**Kick-off: automatic wafer plasma asher**

Small fabs on 200 mm wafers still strip photoresist by hand or in worn-out machines. They need a cassette-to-cassette plasma asher that treats one wafer at a time and runs a lot unattended. We plan 24 machines a year. Build cost must stay under €65,000 each, with at most €10,000 for special tooling in total.

**Work**
- Wafers 200 mm across and 0.725 mm thick, touched on the underside only.
- Open cassettes, 203 mm high: 25 slots at 6.35 mm pitch. The customer's cassettes accept wafers at up to 250 °C.
- 40 wafers an hour on a recipe with 45 s of plasma.
- Wafer temperature up to 250 °C.
- Pressure 1 to 6 Torr. Oxygen up to 4 L/min at the upper end of that range, CF4 up to 0.4 L/min.
- No metal inside the glow.

**Place**
- Cleanroom floor space 1150 mm wide and 1100 mm deep, measured over handles and fittings. Height at most 2050 mm, dry mass at most 330 kg.
- Operators set cassettes down no higher than 1200 mm.

**House connections, all fixed**
- 200 to 240 V single phase, 40 A.
- Remote pump, 51 m³/h, on a KF40 flange at the rear.
- Exhaust 170 m³/h through a 101.6 mm duct on top. Gas fittings must stand in an extracted space of their own.
- Process gases on 1/4 inch face-seal fittings.
- Cooling water, compressed air at 4.1 to 8.3 bar and house vacuum, all on 8 mm tube.

**Safety**
- No finger may be caught between moving parts and the housing.
- Opening any outer cover must cut the power to heating and plasma.
- In a power cut, nothing that the machine holds may fall.
- Leaking water must not reach live parts.

Processes and suppliers are open. Please come back with a layout, the load cases behind it, and a verdict on each point above.

---

**1. What the brief asks in numbers**

- Twenty-five slots need 24 × 6.35 = 152.4 mm of relative travel between cassette and arm.
- 40 wafers an hour is 90 s each. With 45 s of plasma, 45 s remain for handling, pumping, heating and venting.
- The pump moves 850 L/min. At 1 Torr that carries 850/760 = 1.1 standard L/min. At 4 L/min the pressure can't fall below 3.6 Torr, so full flow belongs to the upper range.
- Atmosphere puts 0.101 MPa on every window, lid and door.

**2. One reactor, two cassettes, one robot**

The robot stands in the middle. Sender, receiver and reactor lie 375 mm from its axis, so one arm stroke serves all three. A second reactor would fit at the rear left. It would double the costliest unit, though, and take the place of the gas box. The chamber holds about 12 L, and 12/14.2 × ln 760 ≈ 6 s of pumping leaves 39 s for handling, heating and venting. Whether one reactor keeps pace is to be tested.

**3. The cassettes move, the robot hardly does**

With fixed cassettes the robot would have to rise 156 mm. With its 73 mm high bearing housing, the guide would stand 229 mm tall, and the arm has to sweep over it at 192 mm. The robot would also need a hand-high opening beside each cassette. So each cassette rides an elevator, and the arm enters at one height, 1024 mm.

The elevator travels 220 mm. Loading is at 1060 mm. For the top slot the platform sinks to 847 mm, plus 3.2 mm to lay the wafer on the blade. The lower end is 840 mm.

**4. Platforms in closed wells**

Each platform runs in a sheet-metal well with 3 mm of play. The wall follows the whole travel, and the rim or tray carries it up to the loading height. The gate towards the robot has a slot of 212 × 4 mm, deepened to 6 mm over 38 mm for the blade.

**5. Screws that hold without power**

A ball screw would need a brake. A Tr10×2 screw has a lead angle of atan(2/(π × 9)) = 4°, and locks itself while friction stays above 0.07. The same drive serves both elevators and the robot's 16 mm lift, which saves cost. The blade's suction valve is open without current, so the wafer stays held while the house vacuum lasts. Door and wafer pins have closed-centre valves and stand still.

**6. A folding arm**

Two 120 mm links with 2:1 belts move the wafer's centre straight out from 83 to 375 mm. The blade is 2.5 mm thick. Between two wafers there are 6.35 − 0.725 = 5.6 mm, so 3.1 mm of clearance is left in all. The slot is the tighter place: it is 1.9 mm high, so the wafer enters with about 0.6 mm above and below.

**7. A swinging door in 32 mm**

With the arm folded, the wafer's edge is 183 mm from the robot's axis, and the chamber face is at 215 mm. A slit valve with its own housing has only those 32 mm. A 12 mm door hinged above the slit fits. Inside its seal, 236 × 44 mm, atmosphere presses it on with about 1 kN, so the cylinder only has to start the seal. The price is that the door swings through the arm's space. It may move only while the arm is folded and points elsewhere.

**8. Plasma in quartz, heat through quartz**

Electrodes inside the chamber would put metal in the glow. Two bands outside a 240 mm quartz jar strike the plasma instead. The powered band starts 150 mm above the wafer.

A heater in the platen would need live leads among oxygen and fluorine radicals. Three 1000 W lamps below a window avoid that. The aluminium platen holds 0.65 kg × 0.9 = 0.59 kJ/K, so it warms by at most 5 K/s.

The window is 12 mm thick on an 80 mm support radius: 1.19 × 0.101 × (80/12)² = 5.3 MPa, against the 7 MPa usually allowed for quartz. PTFE rings keep jar and window off their metal seats.

A baffle ring leaves 1 mm all round, or 864 mm². The port behind it has 962 mm². The ring is the tighter of the two, so the pump draws from the whole rim of the wafer.

**9. Water, gas and mains kept apart**

Gas filters, valves and flow controllers stand in a box with its own 50 mm duct into the exhaust collar. Water joints lie over a pan with a 15 mm curb and a leak switch that shuts the inlet valve. A splash guard stands between the water fittings and the mains inlet. Twelve switches, one on each panel round the bay and the hood, open the loop that holds the main contactor. Roof, fascia, console and the pane over the robot have none. With screws outside they could be opened under power, so all their screws sit inside, behind the switched panels. The console stands on four welded feet, screwed on from below the table.

**10. Materials and processes for 24 a year**

The tooling limit rules out castings and mouldings.

| Family | Material and process | What it asks of the shape |
|---|---|---|
| Frame | 304 tube, mostly 25 × 25 × 2, sawn and welded | straight cuts, tapped tabs |
| Table | 12 mm aluminium tooling plate, laser cut, jig drilled | flat; dowels place the handler |
| Lower panels | 1.5 mm steel, laser cut, folded, powder coated | two lips, plain sides |
| Hood panels | 304 sheet, brushed | the same |
| Handler, chamber | 6061-T6, milled, anodised | pockets from few sides |
| Vacuum line | 316L, electropolished | round bores, welded necks |
| Jar, window, pins | quartz, flame worked, ground or cut from rod | soft seats for jar and window |

One milled fixing block serves six places on wells and gas box.

**Bought:** steppers with absolute encoders, screws, rails, bearings, belts, cylinders, valves, flow controllers, pressure gauge, lamps, 13.56 MHz generator, variable capacitors, computer, screen and switchgear.

**Order of assembly**

1. Weld the frame with floor and drip curbs; fit the levelling feet.
2. Fit the power plate, generator and computer, then the table with its dowels.
3. Build elevators and robot on the bench, lower them onto the dowels, and add the well walls.
4. Build the reactor: window and lamp house, baffle, wafer lift, platen, body, door, jar, electrodes, shield. Set it on the table.
5. Add matching network, pump line, gas box, control plate and service panel.
6. Fit fascia, console and roof; wire and pipe; fit the other panels and the cassette platforms; teach the robot; test leaks, interlocks and RF leakage.

**Check against the brief**

| Target | Verdict |
|---|---|
| €65,000 build cost | Not costed. One reactor, the shared screw drive and the common block serve it |
| €10,000 tooling | Not costed. No piece needs a mould or a casting pattern |
| Wafer and cassette | Travel met: 220 mm against 1060 − 847 + 3.2 = 216 mm from loading to the top slot. Contact on the underside only is to be tested, as the slots leave just 0.6 mm above and below |
| 40 wafers an hour | To be tested |
| 250 °C | To be tested. I expect about 6 K from middle to rim |
| Pressure and gas | To be tested. Controllers reach 5 and 0.5 L/min; 1 Torr only below 1.1 L/min |
| No metal in the glow | To be tested: the electrodes are outside the jar, but how far the glow reaches down is open |
| 1150 × 1100 × 2050 mm | Met: 1013 × about 985 × 1835 |
| 330 kg | To be weighed. Estimate: frame and table 85, covers 80, handler 20, reactor 35, match and gas 12, electrics 38 = 270 kg |
| Loading at 1200 mm | Met: 1060 mm |
| 40 A supply | Current met: 5300 W / 200 V = 26.5 A. Running at 200 V is to be tested, as generator, lamps, power supply and transformer are made for 230 V. Types for 200 to 240 V must be chosen first |
| House connections | Met for KF40, face seals and 8 mm tube. The exhaust joint is to be tested: collar and duct are both 101.6 mm wide, with 0 mm between them. The collar is plain, as a 111.6 mm ring round its top would be 10 mm too wide for the duct. The duct's inside width, and whether it draws the 220 Pa that 170 m³/h takes, have to be asked of the buyer, and the collar turned to suit. The air side is laid out for 6 bar; how door, pins and valves work at 4.1 bar isn't shown, and has to be worked out |
| Gas fittings extracted | Missed in part: the three house joints stand just behind the box, and the jar's coupling in the common hood. Both places need a shroud drawn off through the box, which takes air from the box itself. The shrouds' shape and their share of that air have to be worked out. The box's draught is to be tested |
| Fingers at moving parts | Missed at the cassette. The platform leaves only 3 mm and the slot 6 mm, but a sinking cassette leaves 12 mm and more |
| Covers cut the power | Met: of 12 + 4 = 16 covers, twelve have a switch. Roof, fascia, console and robot pane have their screws inside, so one of the twelve must come off first |
| Power cut | To be tested: the screws must lock, and the blade holds its wafer only while the house vacuum lasts |
| Water and live parts | To be tested |

**Weak spots still open**

- Only the controller keeps door and arm apart. A hard-wired interlock must block the door's valve unless the arm is folded and turned away; it isn't in the model yet.
- The pressure gauge sits below the baffle and will read slightly low; the controller has to correct for a measured offset.
- The exhaust flange just meets the window clamp and the lamp house, with no play between them. The flange's inner side must be cut back until the worst tolerances leave a gap.

**The gravest one**

The well guards the platform, not the cassette on it. That leaves 12 mm at the sides and 38 mm at the mouth, which needs a risk assessment. A clear hood must cover both cassettes, and opening it must stop the elevators and cut heating and plasma, at the cost of a pause at each cassette change. Its shape, hinge and switch have to be worked out.

The model that follows has neither this hood nor the shrouds over the gas joints yet. I won't release it before both are made and the weak spots above are mended.

design.py (build123d, millimetres) builds the pieces and their assembly, and ends with product, the parts list, where each made piece names the folder of its shop programs. Its other words: bodies: what moves as one, the first standing still; joins: how the copies of a body hold; joints: a tree, each at 0 in the pose drawn; stops: copies that meet at the end of a range; loops: pins that close a linkage; couples: gears, screws, belts and cables; springs: their two ends; order: each copy with the way it comes from, and how far; show: about six seconds of the product at work; yearly: how many are made in a year; spec: the ratings, loads, sizes and flows of such a product; drives: what moves each axis; tools: tool points with their payload; unit: two parts of one bought reducer or screw; harnesses: wires and cables with their ends, holds and runs, cut to length; tolerances: datums, sizes and fits that matter, by piece. Part 1 of 11:

FILE: design.py
"""Automatic cassette-to-cassette plasma asher for 200 mm wafers, with one quartz reactor."""

from collections import namedtuple
from functools import cache
from math import asin, atan2, cos, degrees, hypot, isclose, pi, radians, sin, tan

from build123d import *


# Standard parts
UP, DOWN, FRONT, BACK, LEFT, RIGHT = (0, 0, 1), (0, 0, -1), (0, -1, 0), (0, 1, 0), (-1, 0, 0), (1, 0, 0)
CAP, BUTTON, SUNK, GRUB, PAN = "ISO4762", "ISO7380", "ISO10642", "ISO4026", "ISO7045"
HEADS = {CAP: {3: (5.5, 3), 4: (7, 4), 5: (8.5, 5), 6: (10, 6), 8: (13, 8)},
         BUTTON: {2.5: (4.7, 1.4), 3: (5.7, 1.65), 4: (7.6, 2.2), 5: (9.5, 2.75), 6: (10.5, 3.3)},
         SUNK: {3: (6.72, 1.86), 4: (8.96, 2.48), 5: (11.2, 3.1), 6: (13.44, 3.72)},
         PAN: {6: (12, 4.6)}}
CLEARANCE = {2.5: 2.9, 3: 3.4, 4: 4.5, 5: 5.5, 6: 6.6, 8: 9}
COARSE = {2.5: 0.45, 3: 0.5, 4: 0.7, 5: 0.8, 6: 1, 8: 1.25, 16: 2}
BEARINGS = {"623": (3, 5.6, 10, 4), "608": (8, 12.5, 22, 7), "688": (8, 10.6, 16, 5), "6800": (10, 12.9, 19, 5), "6006": (30, 38, 55, 13)}  # bore, inner ring, outside, width
GROOVE_DEPTH, GROOVE_WIDTH = 0.75, 1.3  # of the O-ring's cord
BUFFER, PRESS, TOMMY_HOLE = 3, 0.03, 4  # height of a rubber buffer; interference of a press fit; the cross hole by which a round piece is tightened
EDGE_BREAK = 0.3  # at 45 degrees, on cut edges that a hand meets
CLINCH_NUTS, CLINCH_SHANK = {4: (5.4, 7.9, 2), 5: (6.4, 8.7, 2), 6: (8.7, 11, 4)}, 0.9  # hole, outside, height
RIVET_NUT_D, RIVET_NUT_HEAD = 6, 0.8  # M4
WELD_NUT, WELD_NUT_PILOT = (5, 10, 4), (7, 0.7)  # DIN 929: thread, flats and height; diameter and height
SOCKETS = {"D-sub 9": (20, 11, 6), "D-sub 25": (42, 11, 6), "USB-A": (13, 6, 9), "USB-B": (9, 8.5, 9), "HDMI": (15, 6, 7),  # mouth and depth
           "pluggable 5.08 2": (11, 9, 8), "Micro-Fit 2x3": (10.4, 7.2, 6), "Micro-Fit 2x5": (16.4, 7.2, 6)}

# Frame
WIDTH = 1000
DEPTH = 900
TUBE, TUBE_WALL, TUBE_CORNER = 25, 2, 2.5
SILL_Z = 90  # height of the levelling feet
FRAME_TOP, ROOF_Z = 750, 1773
SIDE, INSIDE = WIDTH / 2, WIDTH / 2 - TUBE
BAY_BOTTOM, BAY_TOP = SILL_Z + TUBE, FRAME_TOP - TUBE
FRONT_POST_X = -96.5
REAR_POST_X = 162.5
BEARER_X = 135
FASCIA_Y = 340
UPRIGHT_W, UPRIGHT_D, HEADER_H, HEADER_D = 20, 50, 15, 30
HOOD_Y = FASCIA_Y + UPRIGHT_D
TAB_L, TAB_W, TAB_T = 30, 25, 6
FOOT_PLATE, FOOT_PLATE_T, FOOT_INSET = 70, 12, 48
ANCHOR_HOLE, ANCHOR_SPAN = 11, 56  # for two M10 floor anchors in each foot
TABLE_T, FLOOR_T, LEDGE = 12, 3, 19  # both end so far inside the frame
TABLE_Z, FLOOR_Z = FRAME_TOP + TABLE_T, BAY_BOTTOM + FLOOR_T

# Panels: the opening along its wall, its heights, and the heights of the screws
Bay = namedtuple("Bay", "start end bottom top rows")
SHEET, PANEL_GAP, PANEL_INSET, PANEL_LIP = 1.5, 2, 2.5, 14
PANEL_SEAM_Z = 491
INDICATOR_BAY = Bay(-INSIDE, FRONT_POST_X - TUBE / 2, PANEL_SEAM_Z - 1.5, BAY_TOP, (520, 695))
POWER_BAY = Bay(-INSIDE, FRONT_POST_X - TUBE / 2, BAY_BOTTOM, PANEL_SEAM_Z + 1.5, (160, 388))
CONTROL_BAY = Bay(FRONT_POST_X + TUBE / 2, INSIDE, BAY_BOTTOM, BAY_TOP, (171, 441, 663))
FORE_BAY = Bay(TUBE, HOOD_Y - TUBE, BAY_BOTTOM, BAY_TOP, (170, 670))
AFT_BAY = Bay(HOOD_Y, DEPTH - TUBE, BAY_BOTTOM, BAY_TOP, FORE_BAY.rows)
BACK_BAY = Bay(-INSIDE, REAR_POST_X - TUBE / 2, BAY_BOTTOM, BAY_TOP, FORE_BAY.rows)
SERVICE_BAY = Bay(REAR_POST_X + TUBE / 2, INSIDE, BAY_BOTTOM, BAY_TOP, FORE_BAY.rows)
HOOD_SIDE_BAY = Bay(HOOD_Y, DEPTH - TUBE, FRAME_TOP, ROOF_Z - TUBE, (829, 1249, 1669))
HOOD_BACK_BAY = Bay(-INSIDE, INSIDE, FRAME_TOP, ROOF_Z - TUBE, HOOD_SIDE_BAY.rows)
VENT_L, VENT_W, VENT_PITCH, BACK_VENTS = 50, 5, (62, 14), (2, 7)
VENT_FOOT = 45  # of the lowest row above the panel's edge

# Console
CONSOLE_HALF, CONSOLE_T, CHEEK_T, CHEEK_ROUND, CONSOLE_BEND = 506.5, 3, 6, 5, 6
CONSOLE_Z, DECK_Z, NOSE_Y, SLOPE = 751, 1040, -18, 17
BROW_Y = NOSE_Y + (DECK_Z - CONSOLE_Z) * tan(radians(SLOPE))
DECK_END = FASCIA_Y - 0.5
FIXING_BLOCK, CONSOLE_FOOT, CONSOLE_FOOT_Y = 25, (50, 40, 10), (90, 290)
SCREEN_AT, SCREEN_W, SCREEN_H, SCREEN_T = (274, 149), 336, 234, 7  # across, and up the slope
GLASS_W, GLASS_H, SCREEN_BACK_W, SCREEN_BACK_H = 292, 194, 300, 200
STOP_AT, STOP_PLATE_W, STOP_PLATE_H, STOP_PLATE_T, STOP_RISE = (-49, 163), 75, 88, 2, 3
LABEL_AT, LABEL_W, LABEL_H, LABEL_T = (49, 164), 87, 76, 0.8

# Hood
RECESS_HALF, RECESS_TOP = 419, 1375
RECESS_Y, RECESS_BACK_HALF, RECESS_BACK_TOP, RECESS_BACK_BOTTOM = 420, 390, 1323, DECK_Z + 3
FASCIA_FACE = FASCIA_Y + PANEL_INSET
FASCIA_BOTTOM, FASCIA_LIP, FASCIA_ROWS = DECK_Z + 1, 40, (1110, 1420, 1700)
ROOF_T = 2
COLLAR_D, COLLAR_WALL, COLLAR_Y, COLLAR_H = 101.6, 2, 450, 60

# Panel controls
CONTROL_HOLE = 22.3
LAMP_X, LAMP_PITCH, LAMP_ROWS, BEZEL, LENS_D = -407, 72, (611, 553), 28, 24
ISOLATOR_AT = (-421, 415)
BUTTON_STROKE, STOP_STROKE = 3, 5
CONTACTS_DEEP = 45  # of the terminals behind a panel
KEY_EYE, KEY_RING_R = (-4, 31), 6

# Wafer path
WAFER_D, WAFER_T = 200, 0.725
SLOT_COUNT, SLOT_PITCH, FIRST_SLOT, SLOT_W, SLOT_R, CASSETTE_H = 25, 6.35, 25.4, 1.9, 101.2, 203  # 200 mm wafer slots
CASSETTE_MOUTH = 70  # its open face, from the wafers' axis
ROBOT_Y, REACH, STATION_ANGLE = 460, 375, 35
CHAMBER_ANGLE = 40
TRANSFER_Z, PICK_STROKE = 1024, 3.2  # underside of the carried wafer

# Deck
WELL_GAP, RIM_W, RIM_H = 3, 12, 23
RIM_NOSE_W, RIM_NOSE_R = 6, (20, 5)  # the rim's side toward the robot, and its rear and front corners
WELL_FOOT, WELL_TONGUE = 63, 100  # a well's wall ends so far above the table, and stands on a tongue
GATE_SLOT, GATE_NOTCH, GATE_SLOT_TOP = (212, 4), (38, 6), TRANSFER_Z + 2.2  # for wafer and blade, which pass at one height: the elevator makes the pick stroke
ROBOT_WINDOW = [(-138, 244, 10), (-21, 244, 10), (-21, 396, 10), (-245, 396, 10)]
ROBOT_COVER, ROBOT_COVER_T = [(-148, 226, 6), (-3, 226, 6), (-3, 414, 6), (-280, 414, 6)], 8
GUARD_X, GUARD_Y, GUARD_W, GUARD_D, GUARD_H, GUARD_T, GUARD_FOOT_H = -336, 78, 205, 25, 105, 2.5, 36
FENCE_X, FENCE_Y, FENCE_W, FENCE_H = -67, 200, 136, 23
TRAY_LEFT, TRAY_RIGHT, TRAY_FRONT, TRAY_BASE_T, TRAY_T, TRAY_STEP = 3, 503, 77, 8, 12, 4
TRAY_GROOVES, TRAY_GROOVE_W, TRAY_GROOVE_DEEP = (15, 36, 66, 94), 5, 1.5  # GROOVES: from the tray's ends

# Screw drives: the screw on z, the spine behind it
SPINE_Y, SPINE_T, SLIDE_Y, SLIDE_T = -50, 12, -34, 15
MOTOR_BLOCK_H, BRACKET_H, SCREW_LEAD, RAIL_PITCH = 42, 20, 2, 40
STEPPER, STEPPER_HOLES = 42, 31  # NEMA 17
KEY_HOLE, COUPLING_SCREW_SPAN = 10, 16  # for the key to a coupling's two clamp screws
STEPPER_L, GEARED_L, TUNER_L, PROXIMITY_L = 58, 98, 68, 34

# Elevators
PLATFORM_T, PLATFORM_HALF, PLATFORM_NOSE, PLATFORM_TAIL = 8, 125, WAFER_D / 2 + 5, 120  # the wafers lie within the platform's outline, and so pass its well
POST_W, POST_OFFSET = 60, -95
LOAD_Z, SENDER_Z, ELEVATOR_TRAVEL = DECK_Z + TRAY_BASE_T + TRAY_T, 999, 220  # of the platform's top
ELEVATOR_DROP, ELEVATOR_RAIL, ELEVATOR_BLOCK_Z = 308, 290, 30
ELEVATOR_OPENING, ELEVATOR_FLANGE_T = (110, 174, 0, 12), 10
HANDLER_DOWEL, DOWEL_SEAT, ELEVATOR_DOWELS, ROBOT_DOWELS = (6, 20), 6.03, [(-63, -60), (63, 84)], [(-105, -55), (105, 55)]
CASSETTE_SENSOR_Y, SENSOR_NOSE = 86, 23  # it sees the H-bar through the lowered platform; a sensor's face from its nut

# Robot, heights above the table
LINK, BLADE_REACH, FOLD, ARM_SWING = 120, 192, 117, (-3, 77)  # FOLD: the upper arm's angle from the blade at home, where the wrist clears the door's swing
BLADE_L, BLADE_W, BLADE_T, BLADE_ROOT, BLADE_CLAMP_T = 197, 31.8, 2.5, 18, 3.5
LINK_H, LINK_FLOOR, LINK_LARGE, LINK_SMALL, ARM_LID_T = 20, 8, 27, 19, 6
ELBOW_SEAT = 6.5  # depth of the forearm's recess, whose floor rests on the upper elbow bearing
UPPER_ARM_Z, FOREARM_Z, HOLDER_T = 192.5, 230.5, 4
ROBOT_OPENING, ROBOT_BASE_T, ROBOT_SPINE_TOP, ROBOT_RAIL = 200, 10, 165, 110
ROBOT_SCREW_AT, ROBOT_BLOCK_Z, ROBOT_DOWN, ROBOT_UP = (70, -16), 120, 12, 4
HOUSING, HOUSING_Z, TURN_CENTRES, BELT_TAKE_UP, CUP_Z, CUP_H, TURRET_NECK = 70, 85, 81, 4, 17, 45, 28
COVER_T, RISER_X, STRIP_T, SPIGOT_L, SPIGOT_RING, SPIGOT_RING_Z = 4, 36, 0.3, 8, (3.5, 1), -5.5  # suction passage from the upper arm to the blade
TURRET_KEY, TURRET_KEY_L, TURRET_KEY_SEAT = 5, 14, 12  # parallel key, its seat from the axis
HOSE_COIL_R, UNION_ANGLE = 37, 135  # of the suction hose round the turret
BELT_PITCH, BELT_W, BELT_T, PULLEY_H = 2, 6, 1.2, 9  # GT2
IDLER_X, IDLER_Y, IDLER_TAKE_UP, IDLER_SPACER, IDLER_NUT_SLOT = 52, 13.5, 2, (3.2, 5, 4), (10, 5.6, 3)  # two idlers tension each link's belt; X: from the large pulley
LARGE_SEAT, SMALL_SEAT = 25, 14  # of the pressed pulleys

# Reactor: z from the base plate's top, x away from the robot
CHAMBER_Z, PLATE_T, BODY_R, BODY_FRONT, BODY_H, SPIGOT_R, SPIGOT_H = 975, 20, 165, -160, 93, 158, 10
CHAMBER_R, THROAT_R, PORT_R = 138, 112, 120
SLIT_W, SLIT_H, SLIT_Z = 228, 36, TRANSFER_Z - CHAMBER_Z  # its milled corners clear slit 200 low, 222 x 32
WINDOW_D, WINDOW_T, WINDOW_CLEAR, WINDOW_RECESS, WINDOW_ROOM, LINER_LIP = 164, 12, 144, 169, 1.2, 1
CUSHION_T, WINDOW_CUSHION, JAR_CUSHION = 0.5, (159, WINDOW_RECESS - 0.4), (244.6, 255)  # PTFE rings outside the O-rings take the air load, so that no quartz touches metal
WINDOW_PLAY, WINDOW_CLAMP_T, SHADE_D = 0.15, 6, 120  # PLAY: the clamp loads the quartz only through its O-ring; SHADE_D keeps the lamps' light off that ring
WINDOW_STACK = CUSHION_T + WINDOW_PLAY + WINDOW_T + LINER_LIP
HOUSE_R, HOUSE_BORE, HOUSE_H, HOUSE_FLOOR, LAMP_L, LAMP_SPACING, LAMP_RISE = 93, 78, 46, 14, 118, 23, 16
HOUSE_FLANGE, HOUSE_SIDE, LAMP_BLOCK, LAMP_BLOCK_R, LAMP_BLOCK_WAYS = 16, HOUSE_BORE + 5, (34, 12, 14), 68, (-13, 13, 7, -7)
TERMINAL_COVER_R, TERMINAL_ROOM, TERMINAL_LAP, TERMINAL_ENTRY, WATER_SLEEVE = HOUSE_SIDE + 0.1, 72, 12, (-35, -48), (86, 90)
SLEEVE_GASKET, SLEEVE_GAP, DRAIN_D, DRAIN_R = (84, 96, 3), 2, 4, 72  # the sleeve squeezes its gasket to SLEEVE_GAP
PLATEN_D, PLATEN_T, PLATEN_TOP, PROBE_D, PROBE_L = 196, 8, SLIT_Z - 6, 3, 90  # wafer chuck 200
PROBE_Z, PROBE_SPAN, PROBE_TIP_L, PROBE_PLAY = PLATEN_TOP - 5, 40, 12, 0.1
SHEATH_D, SHEATH_CRANK, SHEATH_CRANK_AT, SHEATH_BEND = 1, 32, 50, 6  # the crank in a probe's sheath yields as the platen grows
WATER_R, WATER_W, WATER_DEEP, WATER_PORTS, WATER_COVER_R, WATER_COVER_T = 27, 13, 7, (-5, -75), 38, 10
PIPE_THREAD, PIPE_PITCH, UNION_L, CUT_OUT_H = 9.73, 0.907, 20, 16  # G1/8
BAFFLE_Z, BAFFLE_GAP, HOOP_Z, HOOP_T, LIFT_PIN_R, REST_PIN_R, LIFT_STROKE = 12, 1, 16, 6, 92, 79, 12
LIFT_PIN_TOP, REST_PIN_TOP, BELLOWS_L, BELLOWS_FREE, WELD_LIP, WELD_LIP_H = SLIT_Z - 8, PLATEN_TOP - 5, 40, 48, 0.6, 1.5
DOWEL, DOWEL_PROUD, DOWEL_PLAY, SCREW_VENT = (8, 24), 10, 0.05, 1
JAR_R, JAR_WALL, JAR_SIDE, JAR_CROWN, JAR_KNUCKLE, JAR_H, JAR_INLET = 120, 6, 135, 300, 25, 215, 12.7
BAND_R, BAND_T, BAND_H, POWERED_Z, GROUND_Z, FINGERS = 134, 2, 30, 100, 20, 22  # heights above the jar's rim
STRAP_T, FINGER_BACK, SHIELD_R = 1, 5, SPIGOT_R + 0.1
BAND_GAP, BAND_LUG, BAND_EYE = 8, 17, 11  # between a band's lugs; their ends and holes from its inside
BAND_SPRING_D, BAND_SPRING_WIRE, BAND_SPRING_L, BAND_SPRING_FREE, BAND_WASHER = 8, 1, 14, 22, (4.3, 9, 0.8)  # keeps the fingers on the jar as the powered band warms
LEG_D, PILLAR_D, QUARTZ_PIN_D, REST_PIN_L, PAD_RING, BELLOWS_RING, SLIT_CORNER, SLIT_DEEP, VAULT_Z, VAULT_R = 25, 12, 3, 35, (160, 184), (11, 22), 9.5, 84, 75, 3
RETAINER_Z, RETAINER_T, PAD_T, RETAINER_POST_R, SHIELD_H = 171, 12, 6, 148, 222
DOOR_T, DOOR_HALF, DOOR_H, DOOR_ARM_T, DOOR_ARM_W, DOOR_ARM_L, HINGE_Z = 12, 134, 58, 14, 16, 55, 85
DOOR_FLOAT, DOOR_SCREW_SPAN, DOOR_SHOULDER, PIVOT_SHOULDER = 1, 22, (5, 12), (6, 12)  # the door rocks on its arms, and so lies flat on its seal
DOOR_SPRING_D, DOOR_SPRING_WIRE, DOOR_SPRING_L, DOOR_SPRING_FREE = 8, 1, 7, 9
DOVETAIL_MOUTH, DOVETAIL_ANGLE, DOVETAIL_ENTRY = 4.2, 60, 9  # the groove that keeps the seal in the open door
CRANK, CRANK_T, CYLINDER_Y = 20, 12, 188  # the crank pin stands CRANK in and up from the hinge
CYLINDER_L, CYLINDER_EYE = 196, 11.8  # ISO 6432 with an ISO 8139 rod eye, which is set to leave 1 of stroke with the door shut
BODY_RING, JAR_RING, WINDOW_RING, EXHAUST_RING, PORT_RING = (285, 3.5), (234, 4), (151, 3), (41, 3), (20, 3)
EDGE_RING, EDGE_RING_Z, EDGE_RING_STEP = (WINDOW_D, 1.5), WINDOW_T / 2, 0.9  # the ring lies on a step in the liner, and so can't roll ahead of the window
LEAD_IN, LEAD_IN_ANGLE, LEAD_IN_BLEND = 1.6, 15, 2  # ISO 3601-2, on window and liner, for that ring
LEAD_IN_DROP = LEAD_IN * tan(radians(LEAD_IN_ANGLE))

# Foreline
KF = {16: (30, 17.2, 20, 16), 40: (55, 41.2, 40, 36)}  # KF flange: outside, recess, tube, bore
KF_WEB, KF_STUB, FORELINE_L, THROTTLE_L, VALVE_ARM, HOSE_L, PORT_TUBE_L, POPPET_STROKE = 3.9, 20, 210, 70, 65, 160, 50, 12
GAUGE_STUB_L, GAUGE_VALVE_L, PORT_PLATE_T = 65, 80, 6
FORELINE_OPENING, GAUGE_OPENING = (130, 190, 0, -70), 80

# Matching network
MATCH_W, MATCH_D, MATCH_H, MATCH_T, MATCH_OFFSET, MATCH_LEG_D = 254, 240, 145, 8, 292, 20
N_THREAD, N_PITCH, JACK_X, JACK_L = 15.88, 1.058, -12, 20  # type N, 5/8-24
COIL_R, COIL_PITCH, COIL_TURNS, COIL_Z, COIL_ROD, COIL_FOOT = 36, 7, 8.5, 92, 4, 24  # 4 uH: at 13.56 MHz it tunes the electrodes' 65 pF with about 80 pF in series
PADDER_D, PADDER_Y = 20, (18, 62)  # two fixed 180 pF beside the shunt capacitor raise the plasma's 10 ohms to 50
CAPACITOR_BAR, CAPACITOR_BAR_TOP, CAPACITOR_AXIS = 33, 32, 45
TUNER_SHAFT_L, INSULATOR_L, INSULATOR_HUB = 22, 32, 10  # the series rotor stands at 4.6 kV peak: 0.14 kV a mm along the coupling's ceramic
RF_ROD_D, RF_ROD_L, RF_FLAT_L, RF_FLAT_T, RF_STRAP_W = 10, 18, 6, 8, 14  # the rod ends inside the shield, which lifts off once the strap is out
RETURN_W, RETURN_FOOT, RETURN_R = 50, 20, 166  # the RF return strap; its web from the reactor's axis
DETECTOR_W, DETECTOR_H, DETECTOR_STANDOFF, DETECTOR_OFFSET, JACK_PIN_L = 70, 40, 8, 17, 31  # OFFSET: of the jack's pin and of the header, from the board's middle
TOROID, TOROID_PINS, TOROID_HOLE, MATCH_GROMMET_D = (8, 16, 7), 13, 0.8, 16

# Gas box: y up, z toward the rear
GAS_BOX_AT, GAS_BOX_W, GAS_BOX_H, GAS_BOX_D = (-300, 220), 280, 600, 180  # across, and from the back of the frame
GAS_TUBE, GAS_WALL = 6, 0.8
GAS_BORE, GAS_AXIS, STICK_PITCH, GAS_INLET_Y, FILTER_Y = 4.6, 12.7, 80, 50, 120
FILTER_L, GAS_VALVE_L, MFC_L, GLAND_L, MANIFOLD = 84, 70, 124, 35, 20  # from bead to bead
FACE_SEAL_D, FACE_SEAL_PITCH, FACE_SEAL_DEPTH = 14.29, 1.411, 12.7  # 1/4 face seal, 9/16-18
INLET_NOSE, INLET_L, GAS_BEND, GALLERY_D, PLUG_L = 33, 58, 20, 6, 8
GAS_WINDOW, GAS_WINDOW_AT = (220, 50), (0, GAS_INLET_Y)
INLET_PLATE_H, INLET_PLATE_T, GAS_SEAM, GAS_NOTCH = 85, 3, 0.2, 26
GAS_DUCT_D, GAS_DUCT_WALL, GAS_DUCT_BEND, GAS_DUCT_RISE, GAS_DUCT_Z = 50, 1.5, 100, 160, 120  # Z: from the back of the box
HOOD_VENT_D, HOOD_VENT_R, HOOD_VENTS = 18, 38, 10  # they throttle the hood, so that a third of the 170 m3/h is drawn through the gas box

# Electrics and services
POWER_PLATE, CONTROL_PLATE, PLATE_FLANGE = (360, 412), (490, 475), 22
BRACE_W, BRACE_H, BRACE_REACH, BRACE_PAD, BRACE_EYE = 25, 222, 110, 28, 16
RAIL_LENGTHS = {"DIN rail": 300, "Long DIN rail": 340, "Short DIN rail": 170}
RAIL_T, DUCT, DUCT_T, FINGER_PITCH, FINGER_GAP, TERMINAL_Z = 1, 40, 2, 20, 14, 25  # TERMINAL_Z: of the wire entries above their plate
BOARD_W, BOARD_H, BOARD_T, BOARD_AT, STANDOFF, STANDOFF_THREAD = 220, 150, 1.6, (-40, 393), 20, 8
HEADER_PITCH, HEADER_MOUTH, PEG_AHEAD, PEG_INSET = 3, 9, 4.32, 2.14  # Micro-Fit 3.0 right-angle headers, from their first pin
CABLE_TRAY_W, CABLE_TRAY_H, CABLE_TRAY_Y, CABLE_TRAY_Z, TIE_ROWS = 230, 28, (152, 790), 620, (200, 370, 540, 740)
TABLE_SLOT, TABLE_SLOTS = (120, 50), [(-390, 600), (0, 840), (285, 95), (-215, 425)]  # for cables and cooling air
GROMMET_D, TABLE_HOLES, GAS_BOX_HOLES = 32, [(-25, 125), (24, 325), (205, 845)], [(-40, 22), (40, 170)]
MOUNT_H, LUG_T, STUD_PILOT = 4.5, 1, (4, 2.5)  # of a tie mount's bridge; of a ring terminal; of an earth stud
GENERATOR, COMPUTER, VALVE_ISLAND, REGULATOR, INLET_BLOCK = (380, 400, 133), (240, 200, 80), (220, 70, 62), (44, 54, 120), (48, 50, 48)
BULKHEAD_D, BULKHEAD_PITCH, GLAND_D, INLET_Z = 16, 60, 32, 32
LOCK_OUT, LOCK_OUT_STEM = (36, 40), 10  # side and length of the air lock-out valve
PAN_X, PAN_Y, CURB_H, CURB_T = (2, 315, 445), (592, 752, 878), 15, 2  # the drip pan's sides, and between them its inside corner
LEAK_SWITCH, LEAK_SWITCH_AT = (40, 30, 32), (270, 615)
SPLASH_HALF, SPLASH_TOP, SPLASH_FOOT, SPLASH_DEEP, SPLASH_FALL, SPLASH_LAP = 52, 45, 40, 75, 30, 12
SHIELD_FAN_SIZE, BAY_FAN_SIZE = (80, 25, 71.5), (120, 25, 105)  # side, depth, and between the screws
CABLE_D = {"3x10 cable": 14.5, "2x0.75 cable": 5.6, "2x0.25 cable": 4.2, "3x0.25 cable": 4.3, "18x0.14 cable": 6.8, "2x0.25 type K extension cable": 4.2,
           "3x0.25 screened cable": 4.8, "4x0.25 screened cable": 5.3, "5x0.25 screened cable": 5.7, "6x0.14 screened cable": 5,
           "4x0.25 screened robot cable": 5.3, "2x2x0.14 screened twisted-pair robot cable": 4.8,
           "USB cable": 4.5, "HDMI cable": 6, "coax RG-213": 10.3, "PU hose 8x6": 8, "PFA hose 8x6": 8, "PU hose 4x2.5": 4}


# Features

CUT = Mode.SUBTRACT
HERE = Location()
Screws = namedtuple("Screws", "head d length places")


def facing(point, way=UP):
    return Plane(origin=point, z_dir=way).location


def port(point, way, row=RIGHT):
    """The place of a socket or terminal: z the way out, x along its pins."""
    return Plane(origin=point, x_dir=row, z_dir=way).location


def spots(points, z, way=UP):
    return [facing((x, y, z), way) for x, y in points]


def grid(dx, dy, x=0, y=0):
    return sorted({(x + i * dx / 2, y + j * dy / 2) for i in (-1, 1) for j in (-1, 1)})


def polar(r, angle):
    return r * cos(radians(angle)), r * sin(radians(angle))


def circle_of(r, count, start=0):
    return [polar(r, start + 360 * k / count) for k in range(count)]


def radial(r, z, angles):
    return [facing((*polar(r, a), z), (*polar(1, a), 0)) for a in angles]


def within(frames, places):
    return [frame * place for frame in frames for place in places]


def point(frame, x=0, y=0, z=0):
    return tuple(round(v, 4) for v in (frame * Pos(x, y, z)).position)


def way_in(frame, way):
    return [round(v, 6) for v in (frame * Pos(*way)).position - frame.position]


def shifted(frame, screws):
    return screws._replace(places=within([frame], screws.places))


def block(x0, x1, y0, y1, z0, z1, mode=Mode.ADD, r=0):
    """A rectangular boss or pocket along z, with corner radius r."""
    with BuildSketch(Plane.XY.offset(z0)) as outline:
        with Locations(((x0 + x1) / 2, (y0 + y1) / 2)):
            RectangleRounded(x1 - x0, y1 - y0, r) if r else Rectangle(x1 - x0, y1 - y0)
    extrude(outline.sketch, z1 - z0, mode=mode)


def prism(corners, start, end, mode=Mode.ADD, plane=Plane.XY):
    """An extruded outline; a third number rounds that corner."""
    with BuildSketch(plane.offset(start)) as outline:
        Polygon(*[c[:2] for c in corners], align=None)
        for u, v, r in [c for c in corners if len(c) == 3]:
            fillet(outline.vertices().sort_by_distance((u, v, 0))[0], r)
    extrude(outline.sketch, end - start, dir=plane.z_dir, mode=mode)


def boss(d, z0, z1, at=((0, 0),), mode=Mode.ADD):
    """Round bosses from z0 to z1, at points of the XY plane or along the z of places."""
    with Locations(*[(p if isinstance(p, Location) else Pos(*p)) * Pos(0, 0, (z0 + z1) / 2) for p in at]):
        Cylinder(d / 2, z1 - z0, mode=mode)


def bore(d, z0, z1, at=((0, 0),)):
    boss(d, z0, z1, at, CUT)


def hexagon(flats, z0, z1, mode=Mode.ADD, plane=Plane.XY):
    prism(circle_of(flats / 2 / cos(pi / 6), 6), z0, z1, mode, plane)


def turned(profile, mode=Mode.ADD, at=HERE):
    """A profile of (r, z) revolved about z; a third number rounds that corner."""
    with BuildSketch(Plane(at * Plane.XZ.location)) as section:
        Polygon(*[c[:2] for c in profile], align=None)
        for r, z, radius in [c for c in profile if len(c) == 3]:
            fillet(section.vertices().sort_by_distance((r, z, 0))[0], radius)
    revolve(section.sketch, Axis(at.position, Plane(at).z_dir), mode=mode)


def folded(line, t, start, end, plane=Plane.XY, r=None):
    """Folded sheet: line is one face, the metal lies to its left, r is the inside bend radius."""
    r = r or t
    ways = [(Vector(b) - Vector(a)).normalized() for a, b in zip(line, line[1:])]
    near, far = [], []
    for corner, a, b in zip(line, ways[:1] + ways, ways + ways[-1:]):
        across = Vector(corner) + Vector(-a.Y - b.Y, a.X + b.X) * (t / (1 + a.dot(b)))
        radii = () if a is b else (r + t, r) if a.cross(b).Z > 0 else (r, r + t)
        near.append((*corner, *radii[:1]))
        far.append((across.X, across.Y, *radii[1:]))
    prism(near + far[::-1], start, end, plane=plane)


def cut_edges(sheet, t):
    """Both edges of each cut through a sheet so thick, but for its round holes."""
    cuts = [face for face in sheet.faces() if any(isclose(edge.length, t) for edge in face.edges())]
    return ShapeList(edge for face in cuts for edge in face.edges() if not edge.is_closed and not isclose(edge.length, t))


def slots(length, width, places, z0, z1, plane=Plane.XY):
    with BuildSketch(plane.offset(z0)) as pattern:
        with Locations(*places):
            SlotOverall(length, width)
    extrude(pattern.sketch, z1 - z0, mode=CUT)


def dowel_seats(first, second, t):
    """A reamed hole for one dowel, and for the other a slot that points at it."""
    bore(DOWEL_SEAT, 0, t, [first])
    slots(DOWEL_SEAT + 2, DOWEL_SEAT, [Pos(*second) * Rot(0, 0, degrees(atan2(second[1] - first[1], second[0] - first[0])))], 0, t)


def clear(screws, counterbore=0):
    """Clearance holes for the screws, countersunk or counterbored."""
    across, high = HEADS[screws.head][screws.d]
    bore(CLEARANCE[screws.d], -screws.length, 0, screws.places)
    if screws.head == SUNK:
        with Locations(*screws.places):
            Cone(screws.d / 2, across / 2, high, align=(Align.CENTER, Align.CENTER, Align.MAX), mode=CUT)
    if counterbore:
        bore(across + 1, 0, counterbore, screws.places)


def tap(screws, beyond=None):
    """Tapped holes for the screws, four pitches deeper than their tips."""
    bore(screws.d, -screws.length - (4 * COARSE[screws.d] if beyond is None else beyond), 0, screws.places)


def clinch(screws, grip):
    """The holes of the clinch nuts that take the screws behind so much sheet."""
    bore(CLINCH_NUTS[screws.d][0], -grip, 0, screws.places)


def behind(screws, grip):
    return within(screws.places, [facing((0, 0, -grip), DOWN)])


def groove(ring, at):
    """The face groove of an O-ring (bore, cord), sunk below the place."""
    inside, outside, deep = ring[0] / 2, ring[0] / 2 + ring[1] * GROOVE_WIDTH, ring[1] * GROOVE_DEPTH
    turned([(inside, 0), (inside, -deep), (outside, -deep), (outside, 0)], CUT, at)


def seated(ring, at):
    return at * Pos(0, 0, -ring[1] * GROOVE_DEPTH / 2)


def bent_tube(path, d, wall, radius):
    with BuildLine() as centre:
        FilletPolyline(*path, radius=radius) if len(path) > 2 else Line(*path)
    with BuildSketch(Plane(origin=path[0], z_dir=Vector(path[1]) - Vector(path[0]))) as section:
        Circle(d / 2)
        Circle(d / 2 - wall, mode=CUT)
    sweep(section.sketch, centre.wire())


def thread(male, d, start, end, pitch=None):
    return {"male": male, "d": d, "pitch": pitch or COARSE[d], "from": list(start), "to": list(end)}


def receptacles(ports):
    """The mouths of a unit's sockets, from their kinds and places."""
    for kind, at in ports.items():
        w, h, deep = SOCKETS[kind]
        with Locations(at):
            Box(w, h, 2 * deep, mode=CUT)
            if kind.startswith(("D-sub", "USB-B")):
                Box(w - 4, h - 4, deep, align=(Align.CENTER, Align.CENTER, Align.MAX))


def sockets(screws, grip):
    """The tapped holes of a bought unit that the screws reach after passing grip."""
    return [thread(False, screws.d, point(p, z=-grip), point(p, z=-screws.length - 1)) for p in screws.places]


# Standard parts

@cache
def make_screw(head, d, length):
    lead = min(0.12 * d, 0.6)
    shank = [(0, -length), (d / 2 - lead, -length), (d / 2, lead - length)]
    across, high = HEADS.get(head, {}).get(d, (d, 0))
    with BuildPart() as screw:
        if head == CAP:
            turned([*shank, (d / 2, 0), (across / 2, 0), (across / 2, 0.9 * high), (0.45 * across, high), (0, high)])
            hexagon(0.8 * d, 0.45 * high, high, CUT)
        elif head == BUTTON:
            turned([*shank, (d / 2, 0), (across / 2, 0), (across / 2, 0.2 * high), (0.3 * across, high, 0.4 * high), (0, high)])
            hexagon(0.6 * d, 0.35 * high, high, CUT)
        elif head == PAN:
            turned([*shank, (d / 2, 0), (across / 2, 0), (across / 2, high, 0.6 * high), (0, high)])
            block(-d / 2, d / 2, -0.6, 0.6, high / 2, high, CUT)
            block(-0.6, 0.6, -d / 2, d / 2, high / 2, high, CUT)
        elif head == SUNK:
            turned([*shank, (d / 2, -high), (across / 2, 0), (0, 0)])
            hexagon(0.6 * d, -0.7 * high, 0, CUT)
        else:
            turned([*shank, (d / 2, 0), (0, 0)])
            hexagon(d / 2, -d / 2, 0, CUT)
    return screw.part


@cache
def make_vented_screw(head, d, length):
    """Drilled through, so that its blind hole traps no gas."""
    with BuildPart() as screw:
        add(make_screw(head, d, length))
        bore(SCREW_VENT, -length, 0)
    return screw.part


@cache
def make_shoulder_screw(d, length, shoulder, high):
    r, head, top = shoulder / 2 - 0.02, shoulder / 2 + 2, high + 0.75 * shoulder
    with BuildPart() as screw:
        turned([(0, -length), (d / 2, -length), (d / 2, 0), (r, 0), (r, high), (head, high), (head, top), (0, top)])
        hexagon(shoulder / 2, top - 2.5, top, CUT)
    return screw.part


@cache
def make_ring(inside, outside, high):
    with BuildPart() as ring:
        with BuildSketch():
            Circle(outside / 2)
            Circle(inside / 2, mode=CUT)
        extrude(amount=high)
    return ring.part


@cache
def make_nut(d, flats, high):
    with BuildPart() as nut:
        hexagon(flats, 0, high)
        bore(d, 0, high)
    return nut.part


@cache
def make_weld_nut():
    (d, flats, high), (pilot, deep) = WELD_NUT, WELD_NUT_PILOT
    with BuildPart() as nut:
        hexagon(flats, 0, high)
        boss(pilot, -deep, 0)
        bore(d, -deep, high)
    return nut.part


@cache
def make_clinch_nut(d):
    hole, outside, high = CLINCH_NUTS[d]
    with BuildPart() as nut:
        turned([(d / 2, -CLINCH_SHANK), (hole / 2, -CLINCH_SHANK), (hole / 2, 0), (outside / 2, 0), (outside / 2, high), (d / 2, high)])
    return nut.part


@cache
def make_rivet_nut():
    r = RIVET_NUT_D / 2
    with BuildPart() as nut:
        turned([(2, -9), (r, -9), (r, -RIVET_NUT_HEAD), (4.5, -RIVET_NUT_HEAD), (4.5, 0), (2.3, 0), (2.3, -4), (2, -4)])
    return nut.part


@cache
def make_pin(d, length):
    with BuildPart() as pin:
        boss(d, 0, length)
        chamfer(pin.edges().filter_by(GeomType.CIRCLE), d / 10)
    return pin.part


@cache
def make_inner_ring(size):
    inside, ring, _, width = BEARINGS[size]
    return make_ring(inside, ring, width)


@cache
def make_outer_ring(size):
    _, ring, outside, width = BEARINGS[size]
    return make_ring(ring + 0.2, outside, width)


@cache
def make_o_ring(inside, cord):
    with BuildPart() as ring:
        Torus((inside + cord) / 2, cord / 2)
    return ring.part


@cache
def make_buffer():
    with BuildPart() as buffer:
        turned([(0, 0), (5, 0), (4.2, -BUFFER), (0, -BUFFER)])
    return buffer.part


@cache
def make_pillar(d, length, screw):
    """A round pillar, tapped at both ends."""
    with BuildPart() as pillar:
        boss(d, 0, length)
        chamfer(pillar.edges().filter_by(GeomType.CIRCLE), 0.5)
        bore(screw, 0, 3 * screw)
        bore(screw, length - 3 * screw, length)
    return pillar.part


# Frame

def wall(way, along, z, inset=PANEL_INSET):
    """A place on a side of the cabinet: y up, z outward."""
    origin = {FRONT: (along, inset, z), BACK: (along, DEPTH - inset, z), LEFT: (inset - SIDE, along, z), RIGHT: (SIDE - inset, along, z)}[way]
    return Plane(origin=origin, x_dir=(-way[1], way[0], 0), z_dir=way).location


def panel_place(bay, way):
    return wall(way, (bay.start + bay.end) / 2, (bay.bottom + bay.top) / 2)


def panel_screw_places(bay, way):
    return [wall(way, along, z) for along in (bay.start + TAB_L / 2, bay.end - TAB_L / 2) for z in bay.rows]


def on_panel(bay, way, places):
    return within([panel_place(bay, way).inverse()], places)


AXIS_X, NEAR_Y, FAR_Y = SIDE - TUBE / 2, TUBE / 2, DEPTH - TUBE / 2
LOW_Z, HIGH_Z, EAVE_Z = SILL_Z + TUBE / 2, FRAME_TOP - TUBE / 2, ROOF_Z - TUBE / 2
HEADER_HALF = SIDE - UPRIGHT_W
FASCIA_HALF = HEADER_HALF - RIVET_NUT_HEAD
MEMBERS = {  # direction, length, and where each copy starts
    "Front post": (UP, FRAME_TOP - SILL_Z, [(x, NEAR_Y, SILL_Z) for x in (-AXIS_X, AXIS_X)]),
    "Rear post": (UP, ROOF_Z - SILL_Z, [(x, FAR_Y, SILL_Z) for x in (-AXIS_X, AXIS_X)]),
    "Side rail": (BACK, DEPTH - 2 * TUBE, [(x, TUBE, z) for x in (-AXIS_X, AXIS_X, -BEARER_X, BEARER_X) for z in (LOW_Z, HIGH_Z)]),
    "Cross rail": (RIGHT, 2 * INSIDE, [(-INSIDE, y, z) for y, z in ((NEAR_Y, LOW_Z), (NEAR_Y, HIGH_Z), (FAR_Y, LOW_Z), (FAR_Y, HIGH_Z), (FAR_Y, EAVE_Z))]),
    "Middle post": (UP, BAY_TOP - BAY_BOTTOM, [(x, y, BAY_BOTTOM) for x, y in ((FRONT_POST_X, NEAR_Y), (REAR_POST_X, FAR_Y), *grid(2 * AXIS_X, 0, 0, HOOD_Y - TUBE / 2))]),
    "Upright": (UP, ROOF_Z - FRAME_TOP, [(x, y, FRAME_TOP) for x, y in grid(WIDTH - UPRIGHT_W, 0, 0, FASCIA_Y + UPRIGHT_D / 2)]),
    "Roof rail": (BACK, DEPTH - TUBE - HOOD_Y, [(x, HOOD_Y, EAVE_Z) for x in (-AXIS_X, AXIS_X)]),
    "Header": (RIGHT, 2 * HEADER_HALF, [(-HEADER_HALF, FASCIA_Y + HEADER_D / 2, ROOF_Z - HEADER_H / 2)]),
}
COVERS = [(INDICATOR_BAY, FRONT), (POWER_BAY, FRONT), (CONTROL_BAY, FRONT), (BACK_BAY, BACK), (HOOD_BACK_BAY, BACK),
          *[(bay, way) for bay in (FORE_BAY, AFT_BAY, HOOD_SIDE_BAY) for way in (LEFT, RIGHT)]]
TAB_X = INSIDE - TAB_L / 2
PANEL_SCREWS = Screws(PAN, 6, 8, [place for cover in COVERS for place in panel_screw_places(*cover)])
SERVICE_SCREWS = Screws(PAN, 6, 8, panel_screw_places(SERVICE_BAY, BACK))
TABLE_SCREWS = Screws(CAP, 6, 20, [Pos(x, y, TABLE_Z) for x in (-TAB_X, TAB_X) for y in (50, 450, DEPTH - 50)])
ROOF_SCREWS = Screws(BUTTON, 5, 12, spots([(x, y) for x in (-TAB_X, TAB_X) for y in (HOOD_Y + 20, 630, DEPTH - 50)], ROOF_Z - TAB_T, DOWN))  # reached only from inside the hood
FASCIA_SCREWS = Screws(BUTTON, 4, 10, [facing((s * (FASCIA_HALF - SHEET), FASCIA_Y + UPRIGHT_D / 2, z), (-s, 0, 0)) for s in (-1, 1) for z in FASCIA_ROWS])
TAB_PLACES = [place * Pos(0, 0, -grip) for screws, grip in ((PANEL_SCREWS, SHEET), (SERVICE_SCREWS, SHEET), (TABLE_SCREWS, TABLE_T))
              for place in screws.places]
FEET = grid(WIDTH - 2 * FOOT_INSET, DEPTH - 2 * FOOT_INSET, 0, DEPTH / 2)
TABLE, FLOOR, ROOF = Pos(0, 0, FRAME_TOP), Pos(0, 0, BAY_BOTTOM), Pos(0, COLLAR_Y, ROOF_Z)


def member_places(name):
    way, _, starts = MEMBERS[name]
    return [Plane(origin=start, x_dir=BACK if way == RIGHT else LEFT if start[0] > 0 else RIGHT, z_dir=way).location for start in starts]


def frame_tube(name, w=TUBE, h=TUBE):
    with BuildSketch() as section:
        RectangleRounded(w, h, TUBE_CORNER)
        RectangleRounded(w - 2 * TUBE_WALL, h - 2 * TUBE_WALL, TUBE_CORNER - TUBE_WALL, mode=CUT)
    extrude(section.sketch, MEMBERS[name][1])


@cache
def make_member(name):
    with BuildPart() as member:
        frame_tube(name)
    return member.part


@cache
def make_upright():
    with BuildPart() as upright:
        frame_tube("Upright", UPRIGHT_W, UPRIGHT_D)
        chamfer(upright.faces().sort_by(Axis.Z)[-1].outer_wire().edges(), EDGE_BREAK)
        bore(RIVET_NUT_D, -FASCIA_SCREWS.length, 0, shifted(member_places("Upright")[0].inverse(), FASCIA_SCREWS).places)
    return upright.part


@cache
def make_header():
    with BuildPart() as header:
        frame_tube("Header", HEADER_D, HEADER_H)
    return header.part


@cache
def make_tab(hole=6):
    with BuildPart() as tab:
        with BuildSketch():
            Rectangle(TAB_L, TAB_W)
        extrude(amount=-TAB_T)
        bore(hole, -TAB_T, 0)
    return tab.part


@cache
def make_foot_plate():
    with BuildPart() as plate:
        block(-FOOT_INSET, FOOT_PLATE - FOOT_INSET, -FOOT_INSET, FOOT_PLATE - FOOT_INSET, 0, FOOT_PLATE_T, r=3)
        bore(16, 0, FOOT_PLATE_T)
    return plate.part


@cache
def make_levelling_foot():
    with BuildPart() as foot:
        turned([(0, 0), (40, 0), (40, 8, 2), (18, 8), (14, 20), (8, 20), (8, 100), (0, 100)])
        hexagon(22, 20, 32)
        bore(ANCHOR_HOLE, 0, 8, grid(ANCHOR_SPAN, 0))
    return foot.part

@cache
def make_table():
    with BuildPart() as table:
        half = [(SIDE, 12, 3), (SIDE, FASCIA_Y - 5, 3), (INSIDE - 1, FASCIA_Y - 5, 6), (INSIDE - 1, DEPTH - LEDGE, 3)]
        prism(half + [(-x, y, r) for x, y, r in half[::-1]], 0, TABLE_T)
        chamfer(cut_edges(table, TABLE_T), EDGE_BREAK)
        for frame, (w, h, x, y) in [*[(drive, ELEVATOR_OPENING) for drive in ELEVATORS], (CHAMBER, FORELINE_OPENING)]:
            with BuildSketch(Plane(Pos(0, 0, -frame.position.Z) * frame)):
                with Locations((x, y)):
                    RectangleRounded(w, h, 10)
            extrude(amount=TABLE_T, mode=CUT)
        bore(ROBOT_OPENING, 0, TABLE_T, [(0, ROBOT_Y)])
        bore(GAUGE_OPENING, 0, TABLE_T, [point(CHAMBER * GAUGE_PORT)[:2]])
        slots(*TABLE_SLOT, TABLE_SLOTS, 0, TABLE_T)
        bore(GROMMET_D, 0, TABLE_T, TABLE_HOLES)
        bore(HANDLER_DOWEL[0] - PRESS, 0, TABLE_T, TABLE_DOWELS)
        tap(shifted(TABLE.inverse(), HANGER_STUDS))
        tap(shifted(TABLE.inverse(), INTERLOCK_STUDS), TABLE_T)
        tap(shifted(TABLE.inverse() * ISLAND_AT, foot_screws(VALVE_ISLAND)), TABLE_T)
        for place in TABLE_EARTHS:
            tap(shifted(TABLE.inverse() * place, EARTH_SCREWS), TABLE_T)
        clear(shifted(TABLE.inverse(), TABLE_SCREWS))
        clear(shifted(TABLE.inverse() * CHAMBER, LEG_FOOT_SCREWS))
        clear(shifted(TABLE.inverse() * MATCH, MATCH_FOOT_SCREWS))
        tap(shifted(TABLE.inverse() * ROBOT, ROBOT_SCREWS))
        tap(shifted(TABLE.inverse() * GAS_BOX, GAS_BOX_SCREWS))
        for drive in ELEVATORS:
            tap(shifted(TABLE.inverse() * drive, ELEVATOR_SCREWS))
        for place in HOOD_INTERLOCKS:
            tap(shifted(TABLE.inverse() * place, INTERLOCK_SCREWS), TABLE_T)
        for place in CONSOLE_FEET:
            clear(shifted(TABLE.inverse() * place, CONSOLE_SCREWS))
        for place in GAS_BOX_BLOCKS + within(STATIONS, WELL_BLOCKS):
            tap(shifted(TABLE.inverse() * place, BLOCK_SCREWS))
    return table.part


@cache
def make_floor():
    with BuildPart() as floor:
        with BuildSketch():
            with Locations((0, DEPTH / 2)):
                Rectangle(WIDTH - 2 * LEDGE, DEPTH - 2 * LEDGE)
            with Locations(*[start[:2] for way, _, starts in MEMBERS.values() for start in starts if way == UP and start[2] <= BAY_BOTTOM]):
                RectangleRounded(TUBE + 3, TUBE + 3, 3, mode=CUT)
        extrude(amount=FLOOR_T)
        for frame in LOWER_INTERLOCKS:
            tap(shifted(FLOOR.inverse() * frame, INTERLOCK_SCREWS))
        bore(WELD_NUT_PILOT[0] + 0.2, -FLOOR_T, 0, within([FLOOR.inverse()], FLOOR_NUTS))
        for frame in (POWER, CONTROL):
            clear(shifted(FLOOR.inverse() * frame, PLATE_FOOT_SCREWS))
        bore(STUD_PILOT[0] + 0.3, -FLOOR_T, 0, within([FLOOR.inverse()], FLOOR_EARTHS))
    return floor.part


# Panels

LAMP_PLACES = [wall(FRONT, LAMP_X + k * LAMP_PITCH, z) for z in LAMP_ROWS for k in range(4)]
ISOLATOR = wall(FRONT, *ISOLATOR_AT)


def panel_sheet(bay, vents=None):
    """An inset panel with a lip at top and bottom; vents: columns and rows of air slots near its foot."""
    w, h = (bay.end - bay.start) / 2 - PANEL_GAP, (bay.top - bay.bottom) / 2 - PANEL_GAP
    folded([(h, -PANEL_LIP), (h, 0), (-h, 0), (-h, -PANEL_LIP)], SHEET, -w, w, Plane.YZ)
    bore(7.5, -SHEET, 0, on_panel(bay, FRONT, panel_screw_places(bay, FRONT)))
    if vents:
        slots(VENT_L, VENT_W, [((i - (vents[0] - 1) / 2) * VENT_PITCH[0], VENT_FOOT - h + j * VENT_PITCH[1]) for i in range(vents[0]) for j in range(vents[1])], -SHEET, 0)


@cache
def make_panel(bay):
    with BuildPart() as panel:
        panel_sheet(bay)
    return panel.part


@cache
def make_indicator_panel():
    with BuildPart() as panel:
        panel_sheet(INDICATOR_BAY)
        bore(CONTROL_HOLE, -SHEET, 0, on_panel(INDICATOR_BAY, FRONT, LAMP_PLACES))
    return panel.part


@cache
def make_power_panel():
    with BuildPart() as panel:
        panel_sheet(POWER_BAY)
        bore(CONTROL_HOLE, -SHEET, 0, on_panel(POWER_BAY, FRONT, [ISOLATOR]))
    return panel.part


@cache
def make_back_panel():
    with BuildPart() as panel:
        panel_sheet(BACK_BAY, BACK_VENTS)
        clear(shifted(panel_place(BACK_BAY, BACK).inverse() * BAY_FAN, BAY_FAN_SCREWS))
        chamfer(cut_edges(panel, SHEET), EDGE_BREAK)
    return panel.part


@cache
def make_service_panel():
    with BuildPart() as panel:
        panel_sheet(SERVICE_BAY)
        bore(KF[40][0] + 2, -SHEET, 0, on_panel(SERVICE_BAY, BACK, [PUMP_PORT]))
        clear(shifted(panel_place(SERVICE_BAY, BACK).inverse() * PUMP_PORT, PUMP_PORT_SCREWS))
        bore(BULKHEAD_D + 0.5, -SHEET, 0, on_panel(SERVICE_BAY, BACK, BULKHEADS))
        bore(GLAND_D + 0.5, -SHEET, 0, on_panel(SERVICE_BAY, BACK, [MAINS_GLAND]))
    return panel.part


@cache
def make_hood_back_panel():
    with BuildPart() as panel:
        panel_sheet(HOOD_BACK_BAY)
        (w, h), (x, y, _) = GAS_WINDOW, point(panel_place(HOOD_BACK_BAY, BACK).inverse() * GAS_BOX, *GAS_WINDOW_AT)
        block(x - w / 2, x + w / 2, y - 2 * h, y + h / 2, -PANEL_LIP, 0, CUT, 20)  # open below, so that the panel comes off over the house's gas lines
        chamfer(cut_edges(panel, SHEET), EDGE_BREAK)
    return panel.part


# Hood

FASCIA = Pos(0, FASCIA_FACE, FASCIA_BOTTOM)
RECESS_DEEP = RECESS_Y - FASCIA_FACE - SHEET
RECESS_DROP, RECESS_TAPER = RECESS_TOP - RECESS_BACK_TOP, RECESS_HALF - RECESS_BACK_HALF
RECESS = Pos(0, RECESS_Y, RECESS_BACK_TOP)
RECESS_CHEEKS = [Plane(origin=(s * RECESS_HALF, FASCIA_FACE + SHEET, FASCIA_BOTTOM), x_dir=(-s * RECESS_TAPER, RECESS_DEEP, 0), z_dir=(RECESS_DEEP, s * RECESS_TAPER, 0)).location
                 * Pos(0, 0, min(s, 0) * SHEET) for s in (-1, 1)]
COLLAR = ROOF * Pos(0, 0, ROOF_T)


@cache
def make_fascia():
    with BuildPart() as fascia:
        folded([(-FASCIA_HALF, FASCIA_LIP), (-FASCIA_HALF, 0), (FASCIA_HALF, 0), (FASCIA_HALF, FASCIA_LIP)], SHEET, 0, ROOF_Z - HEADER_H - FASCIA_BOTTOM - 0.5)
        block(-RECESS_HALF, RECESS_HALF, 0, SHEET, 0, RECESS_TOP - FASCIA_BOTTOM, CUT)
        seam = cut_edges(fascia, SHEET).filter_by_position(Axis.X, -RECESS_HALF - 1, RECESS_HALF + 1).group_by(Axis.Y)[-1]  # where the recess is welded on
        chamfer([edge for edge in cut_edges(fascia, SHEET) if edge not in seam], EDGE_BREAK)
        clear(shifted(FASCIA.inverse(), FASCIA_SCREWS))
    return fascia.part


@cache
def make_recess():
    """The back wall of the recess and its sloping soffit, in one fold."""
    soffit = Plane(origin=(0, 0, 0), x_dir=LEFT, z_dir=(0, RECESS_DROP, RECESS_DEEP))
    run, foot = hypot(RECESS_DEEP, RECESS_DROP), RECESS_BACK_BOTTOM - RECESS_BACK_TOP
    with BuildPart() as recess:
        folded([(-RECESS_DEEP, RECESS_DROP), (0, 0), (0, foot), (PANEL_LIP, foot)], SHEET, -RECESS_BACK_HALF, RECESS_BACK_HALF, Plane.YZ)
        prism([(-RECESS_BACK_HALF, 1), (RECESS_BACK_HALF, 1), (RECESS_HALF, run), (-RECESS_HALF, run)], 0, SHEET, plane=soffit)
    return recess.part


@cache
def make_recess_cheek():
    run = hypot(RECESS_DEEP, RECESS_TAPER)
    with BuildPart() as cheek:
        prism([(0, 0), (run, 0), (run, RECESS_BACK_TOP - FASCIA_BOTTOM), (0, RECESS_TOP - FASCIA_BOTTOM)], 0, SHEET)
    return cheek.part


@cache
def make_roof():
    with BuildPart() as roof:
        block(1 - SIDE, SIDE - 1, FASCIA_Y + 1 - COLLAR_Y, DEPTH - 1 - COLLAR_Y, 0, ROOF_T, r=2)
        chamfer(cut_edges(roof, ROOF_T), EDGE_BREAK)
        bore(GAS_DUCT_D + 0.2, 0, ROOF_T)
        bore(HOOD_VENT_D, 0, ROOF_T, circle_of(HOOD_VENT_R, HOOD_VENTS))  # inside the collar
        bore(WELD_NUT_PILOT[0] + 0.2, -ROOF_SCREWS.length, 0, shifted(ROOF.inverse(), ROOF_SCREWS).places)
    return roof.part


@cache
def make_exhaust_collar():  # takes a 4 inch duct
    with BuildPart() as collar:
        add(make_ring(COLLAR_D - 2 * COLLAR_WALL, COLLAR_D, COLLAR_H))
        chamfer(collar.edges().group_by(Axis.Z)[-1], EDGE_BREAK)
    return collar.part


# Console

CONSOLE = Pos(0, 0, CONSOLE_Z)
CONSOLE_H = DECK_Z - CONSOLE_Z
SLOPE_FACE = Pos(0, NOSE_Y, 0) * Rot(90 - SLOPE, 0, 0)
SCREEN, STOP_PLATE, LABEL = (SLOPE_FACE * Pos(*at) for at in (SCREEN_AT, STOP_AT, LABEL_AT))
STOP_BUTTON = CONSOLE * STOP_PLATE * Pos(0, STOP_RISE, STOP_PLATE_T)
SCREEN_SCREWS = Screws(CAP, 4, 8, spots(grid((SCREEN_W + SCREEN_BACK_W) / 2, 170), -CONSOLE_T, DOWN))
SCREEN_PORTS = {kind: port((x, -60, -36), DOWN) for kind, x in (("pluggable 5.08 2", -110), ("USB-B", 6), ("HDMI", 36))}
STOP_PLATE_SCREWS = Screws(BUTTON, 2.5, 6, spots(grid(61, 0), STOP_PLATE_T))
CONSOLE_FEET = [Pos(s * (SIDE + 0.5), y, TABLE_Z) * Rot(0, 0, 90 - 90 * s) for s in (-1, 1) for y in CONSOLE_FOOT_Y]
BLOCK_SCREWS = Screws(CAP, 5, 30, spots(grid(0, 26, -FIXING_BLOCK / 2), FIXING_BLOCK - 5))
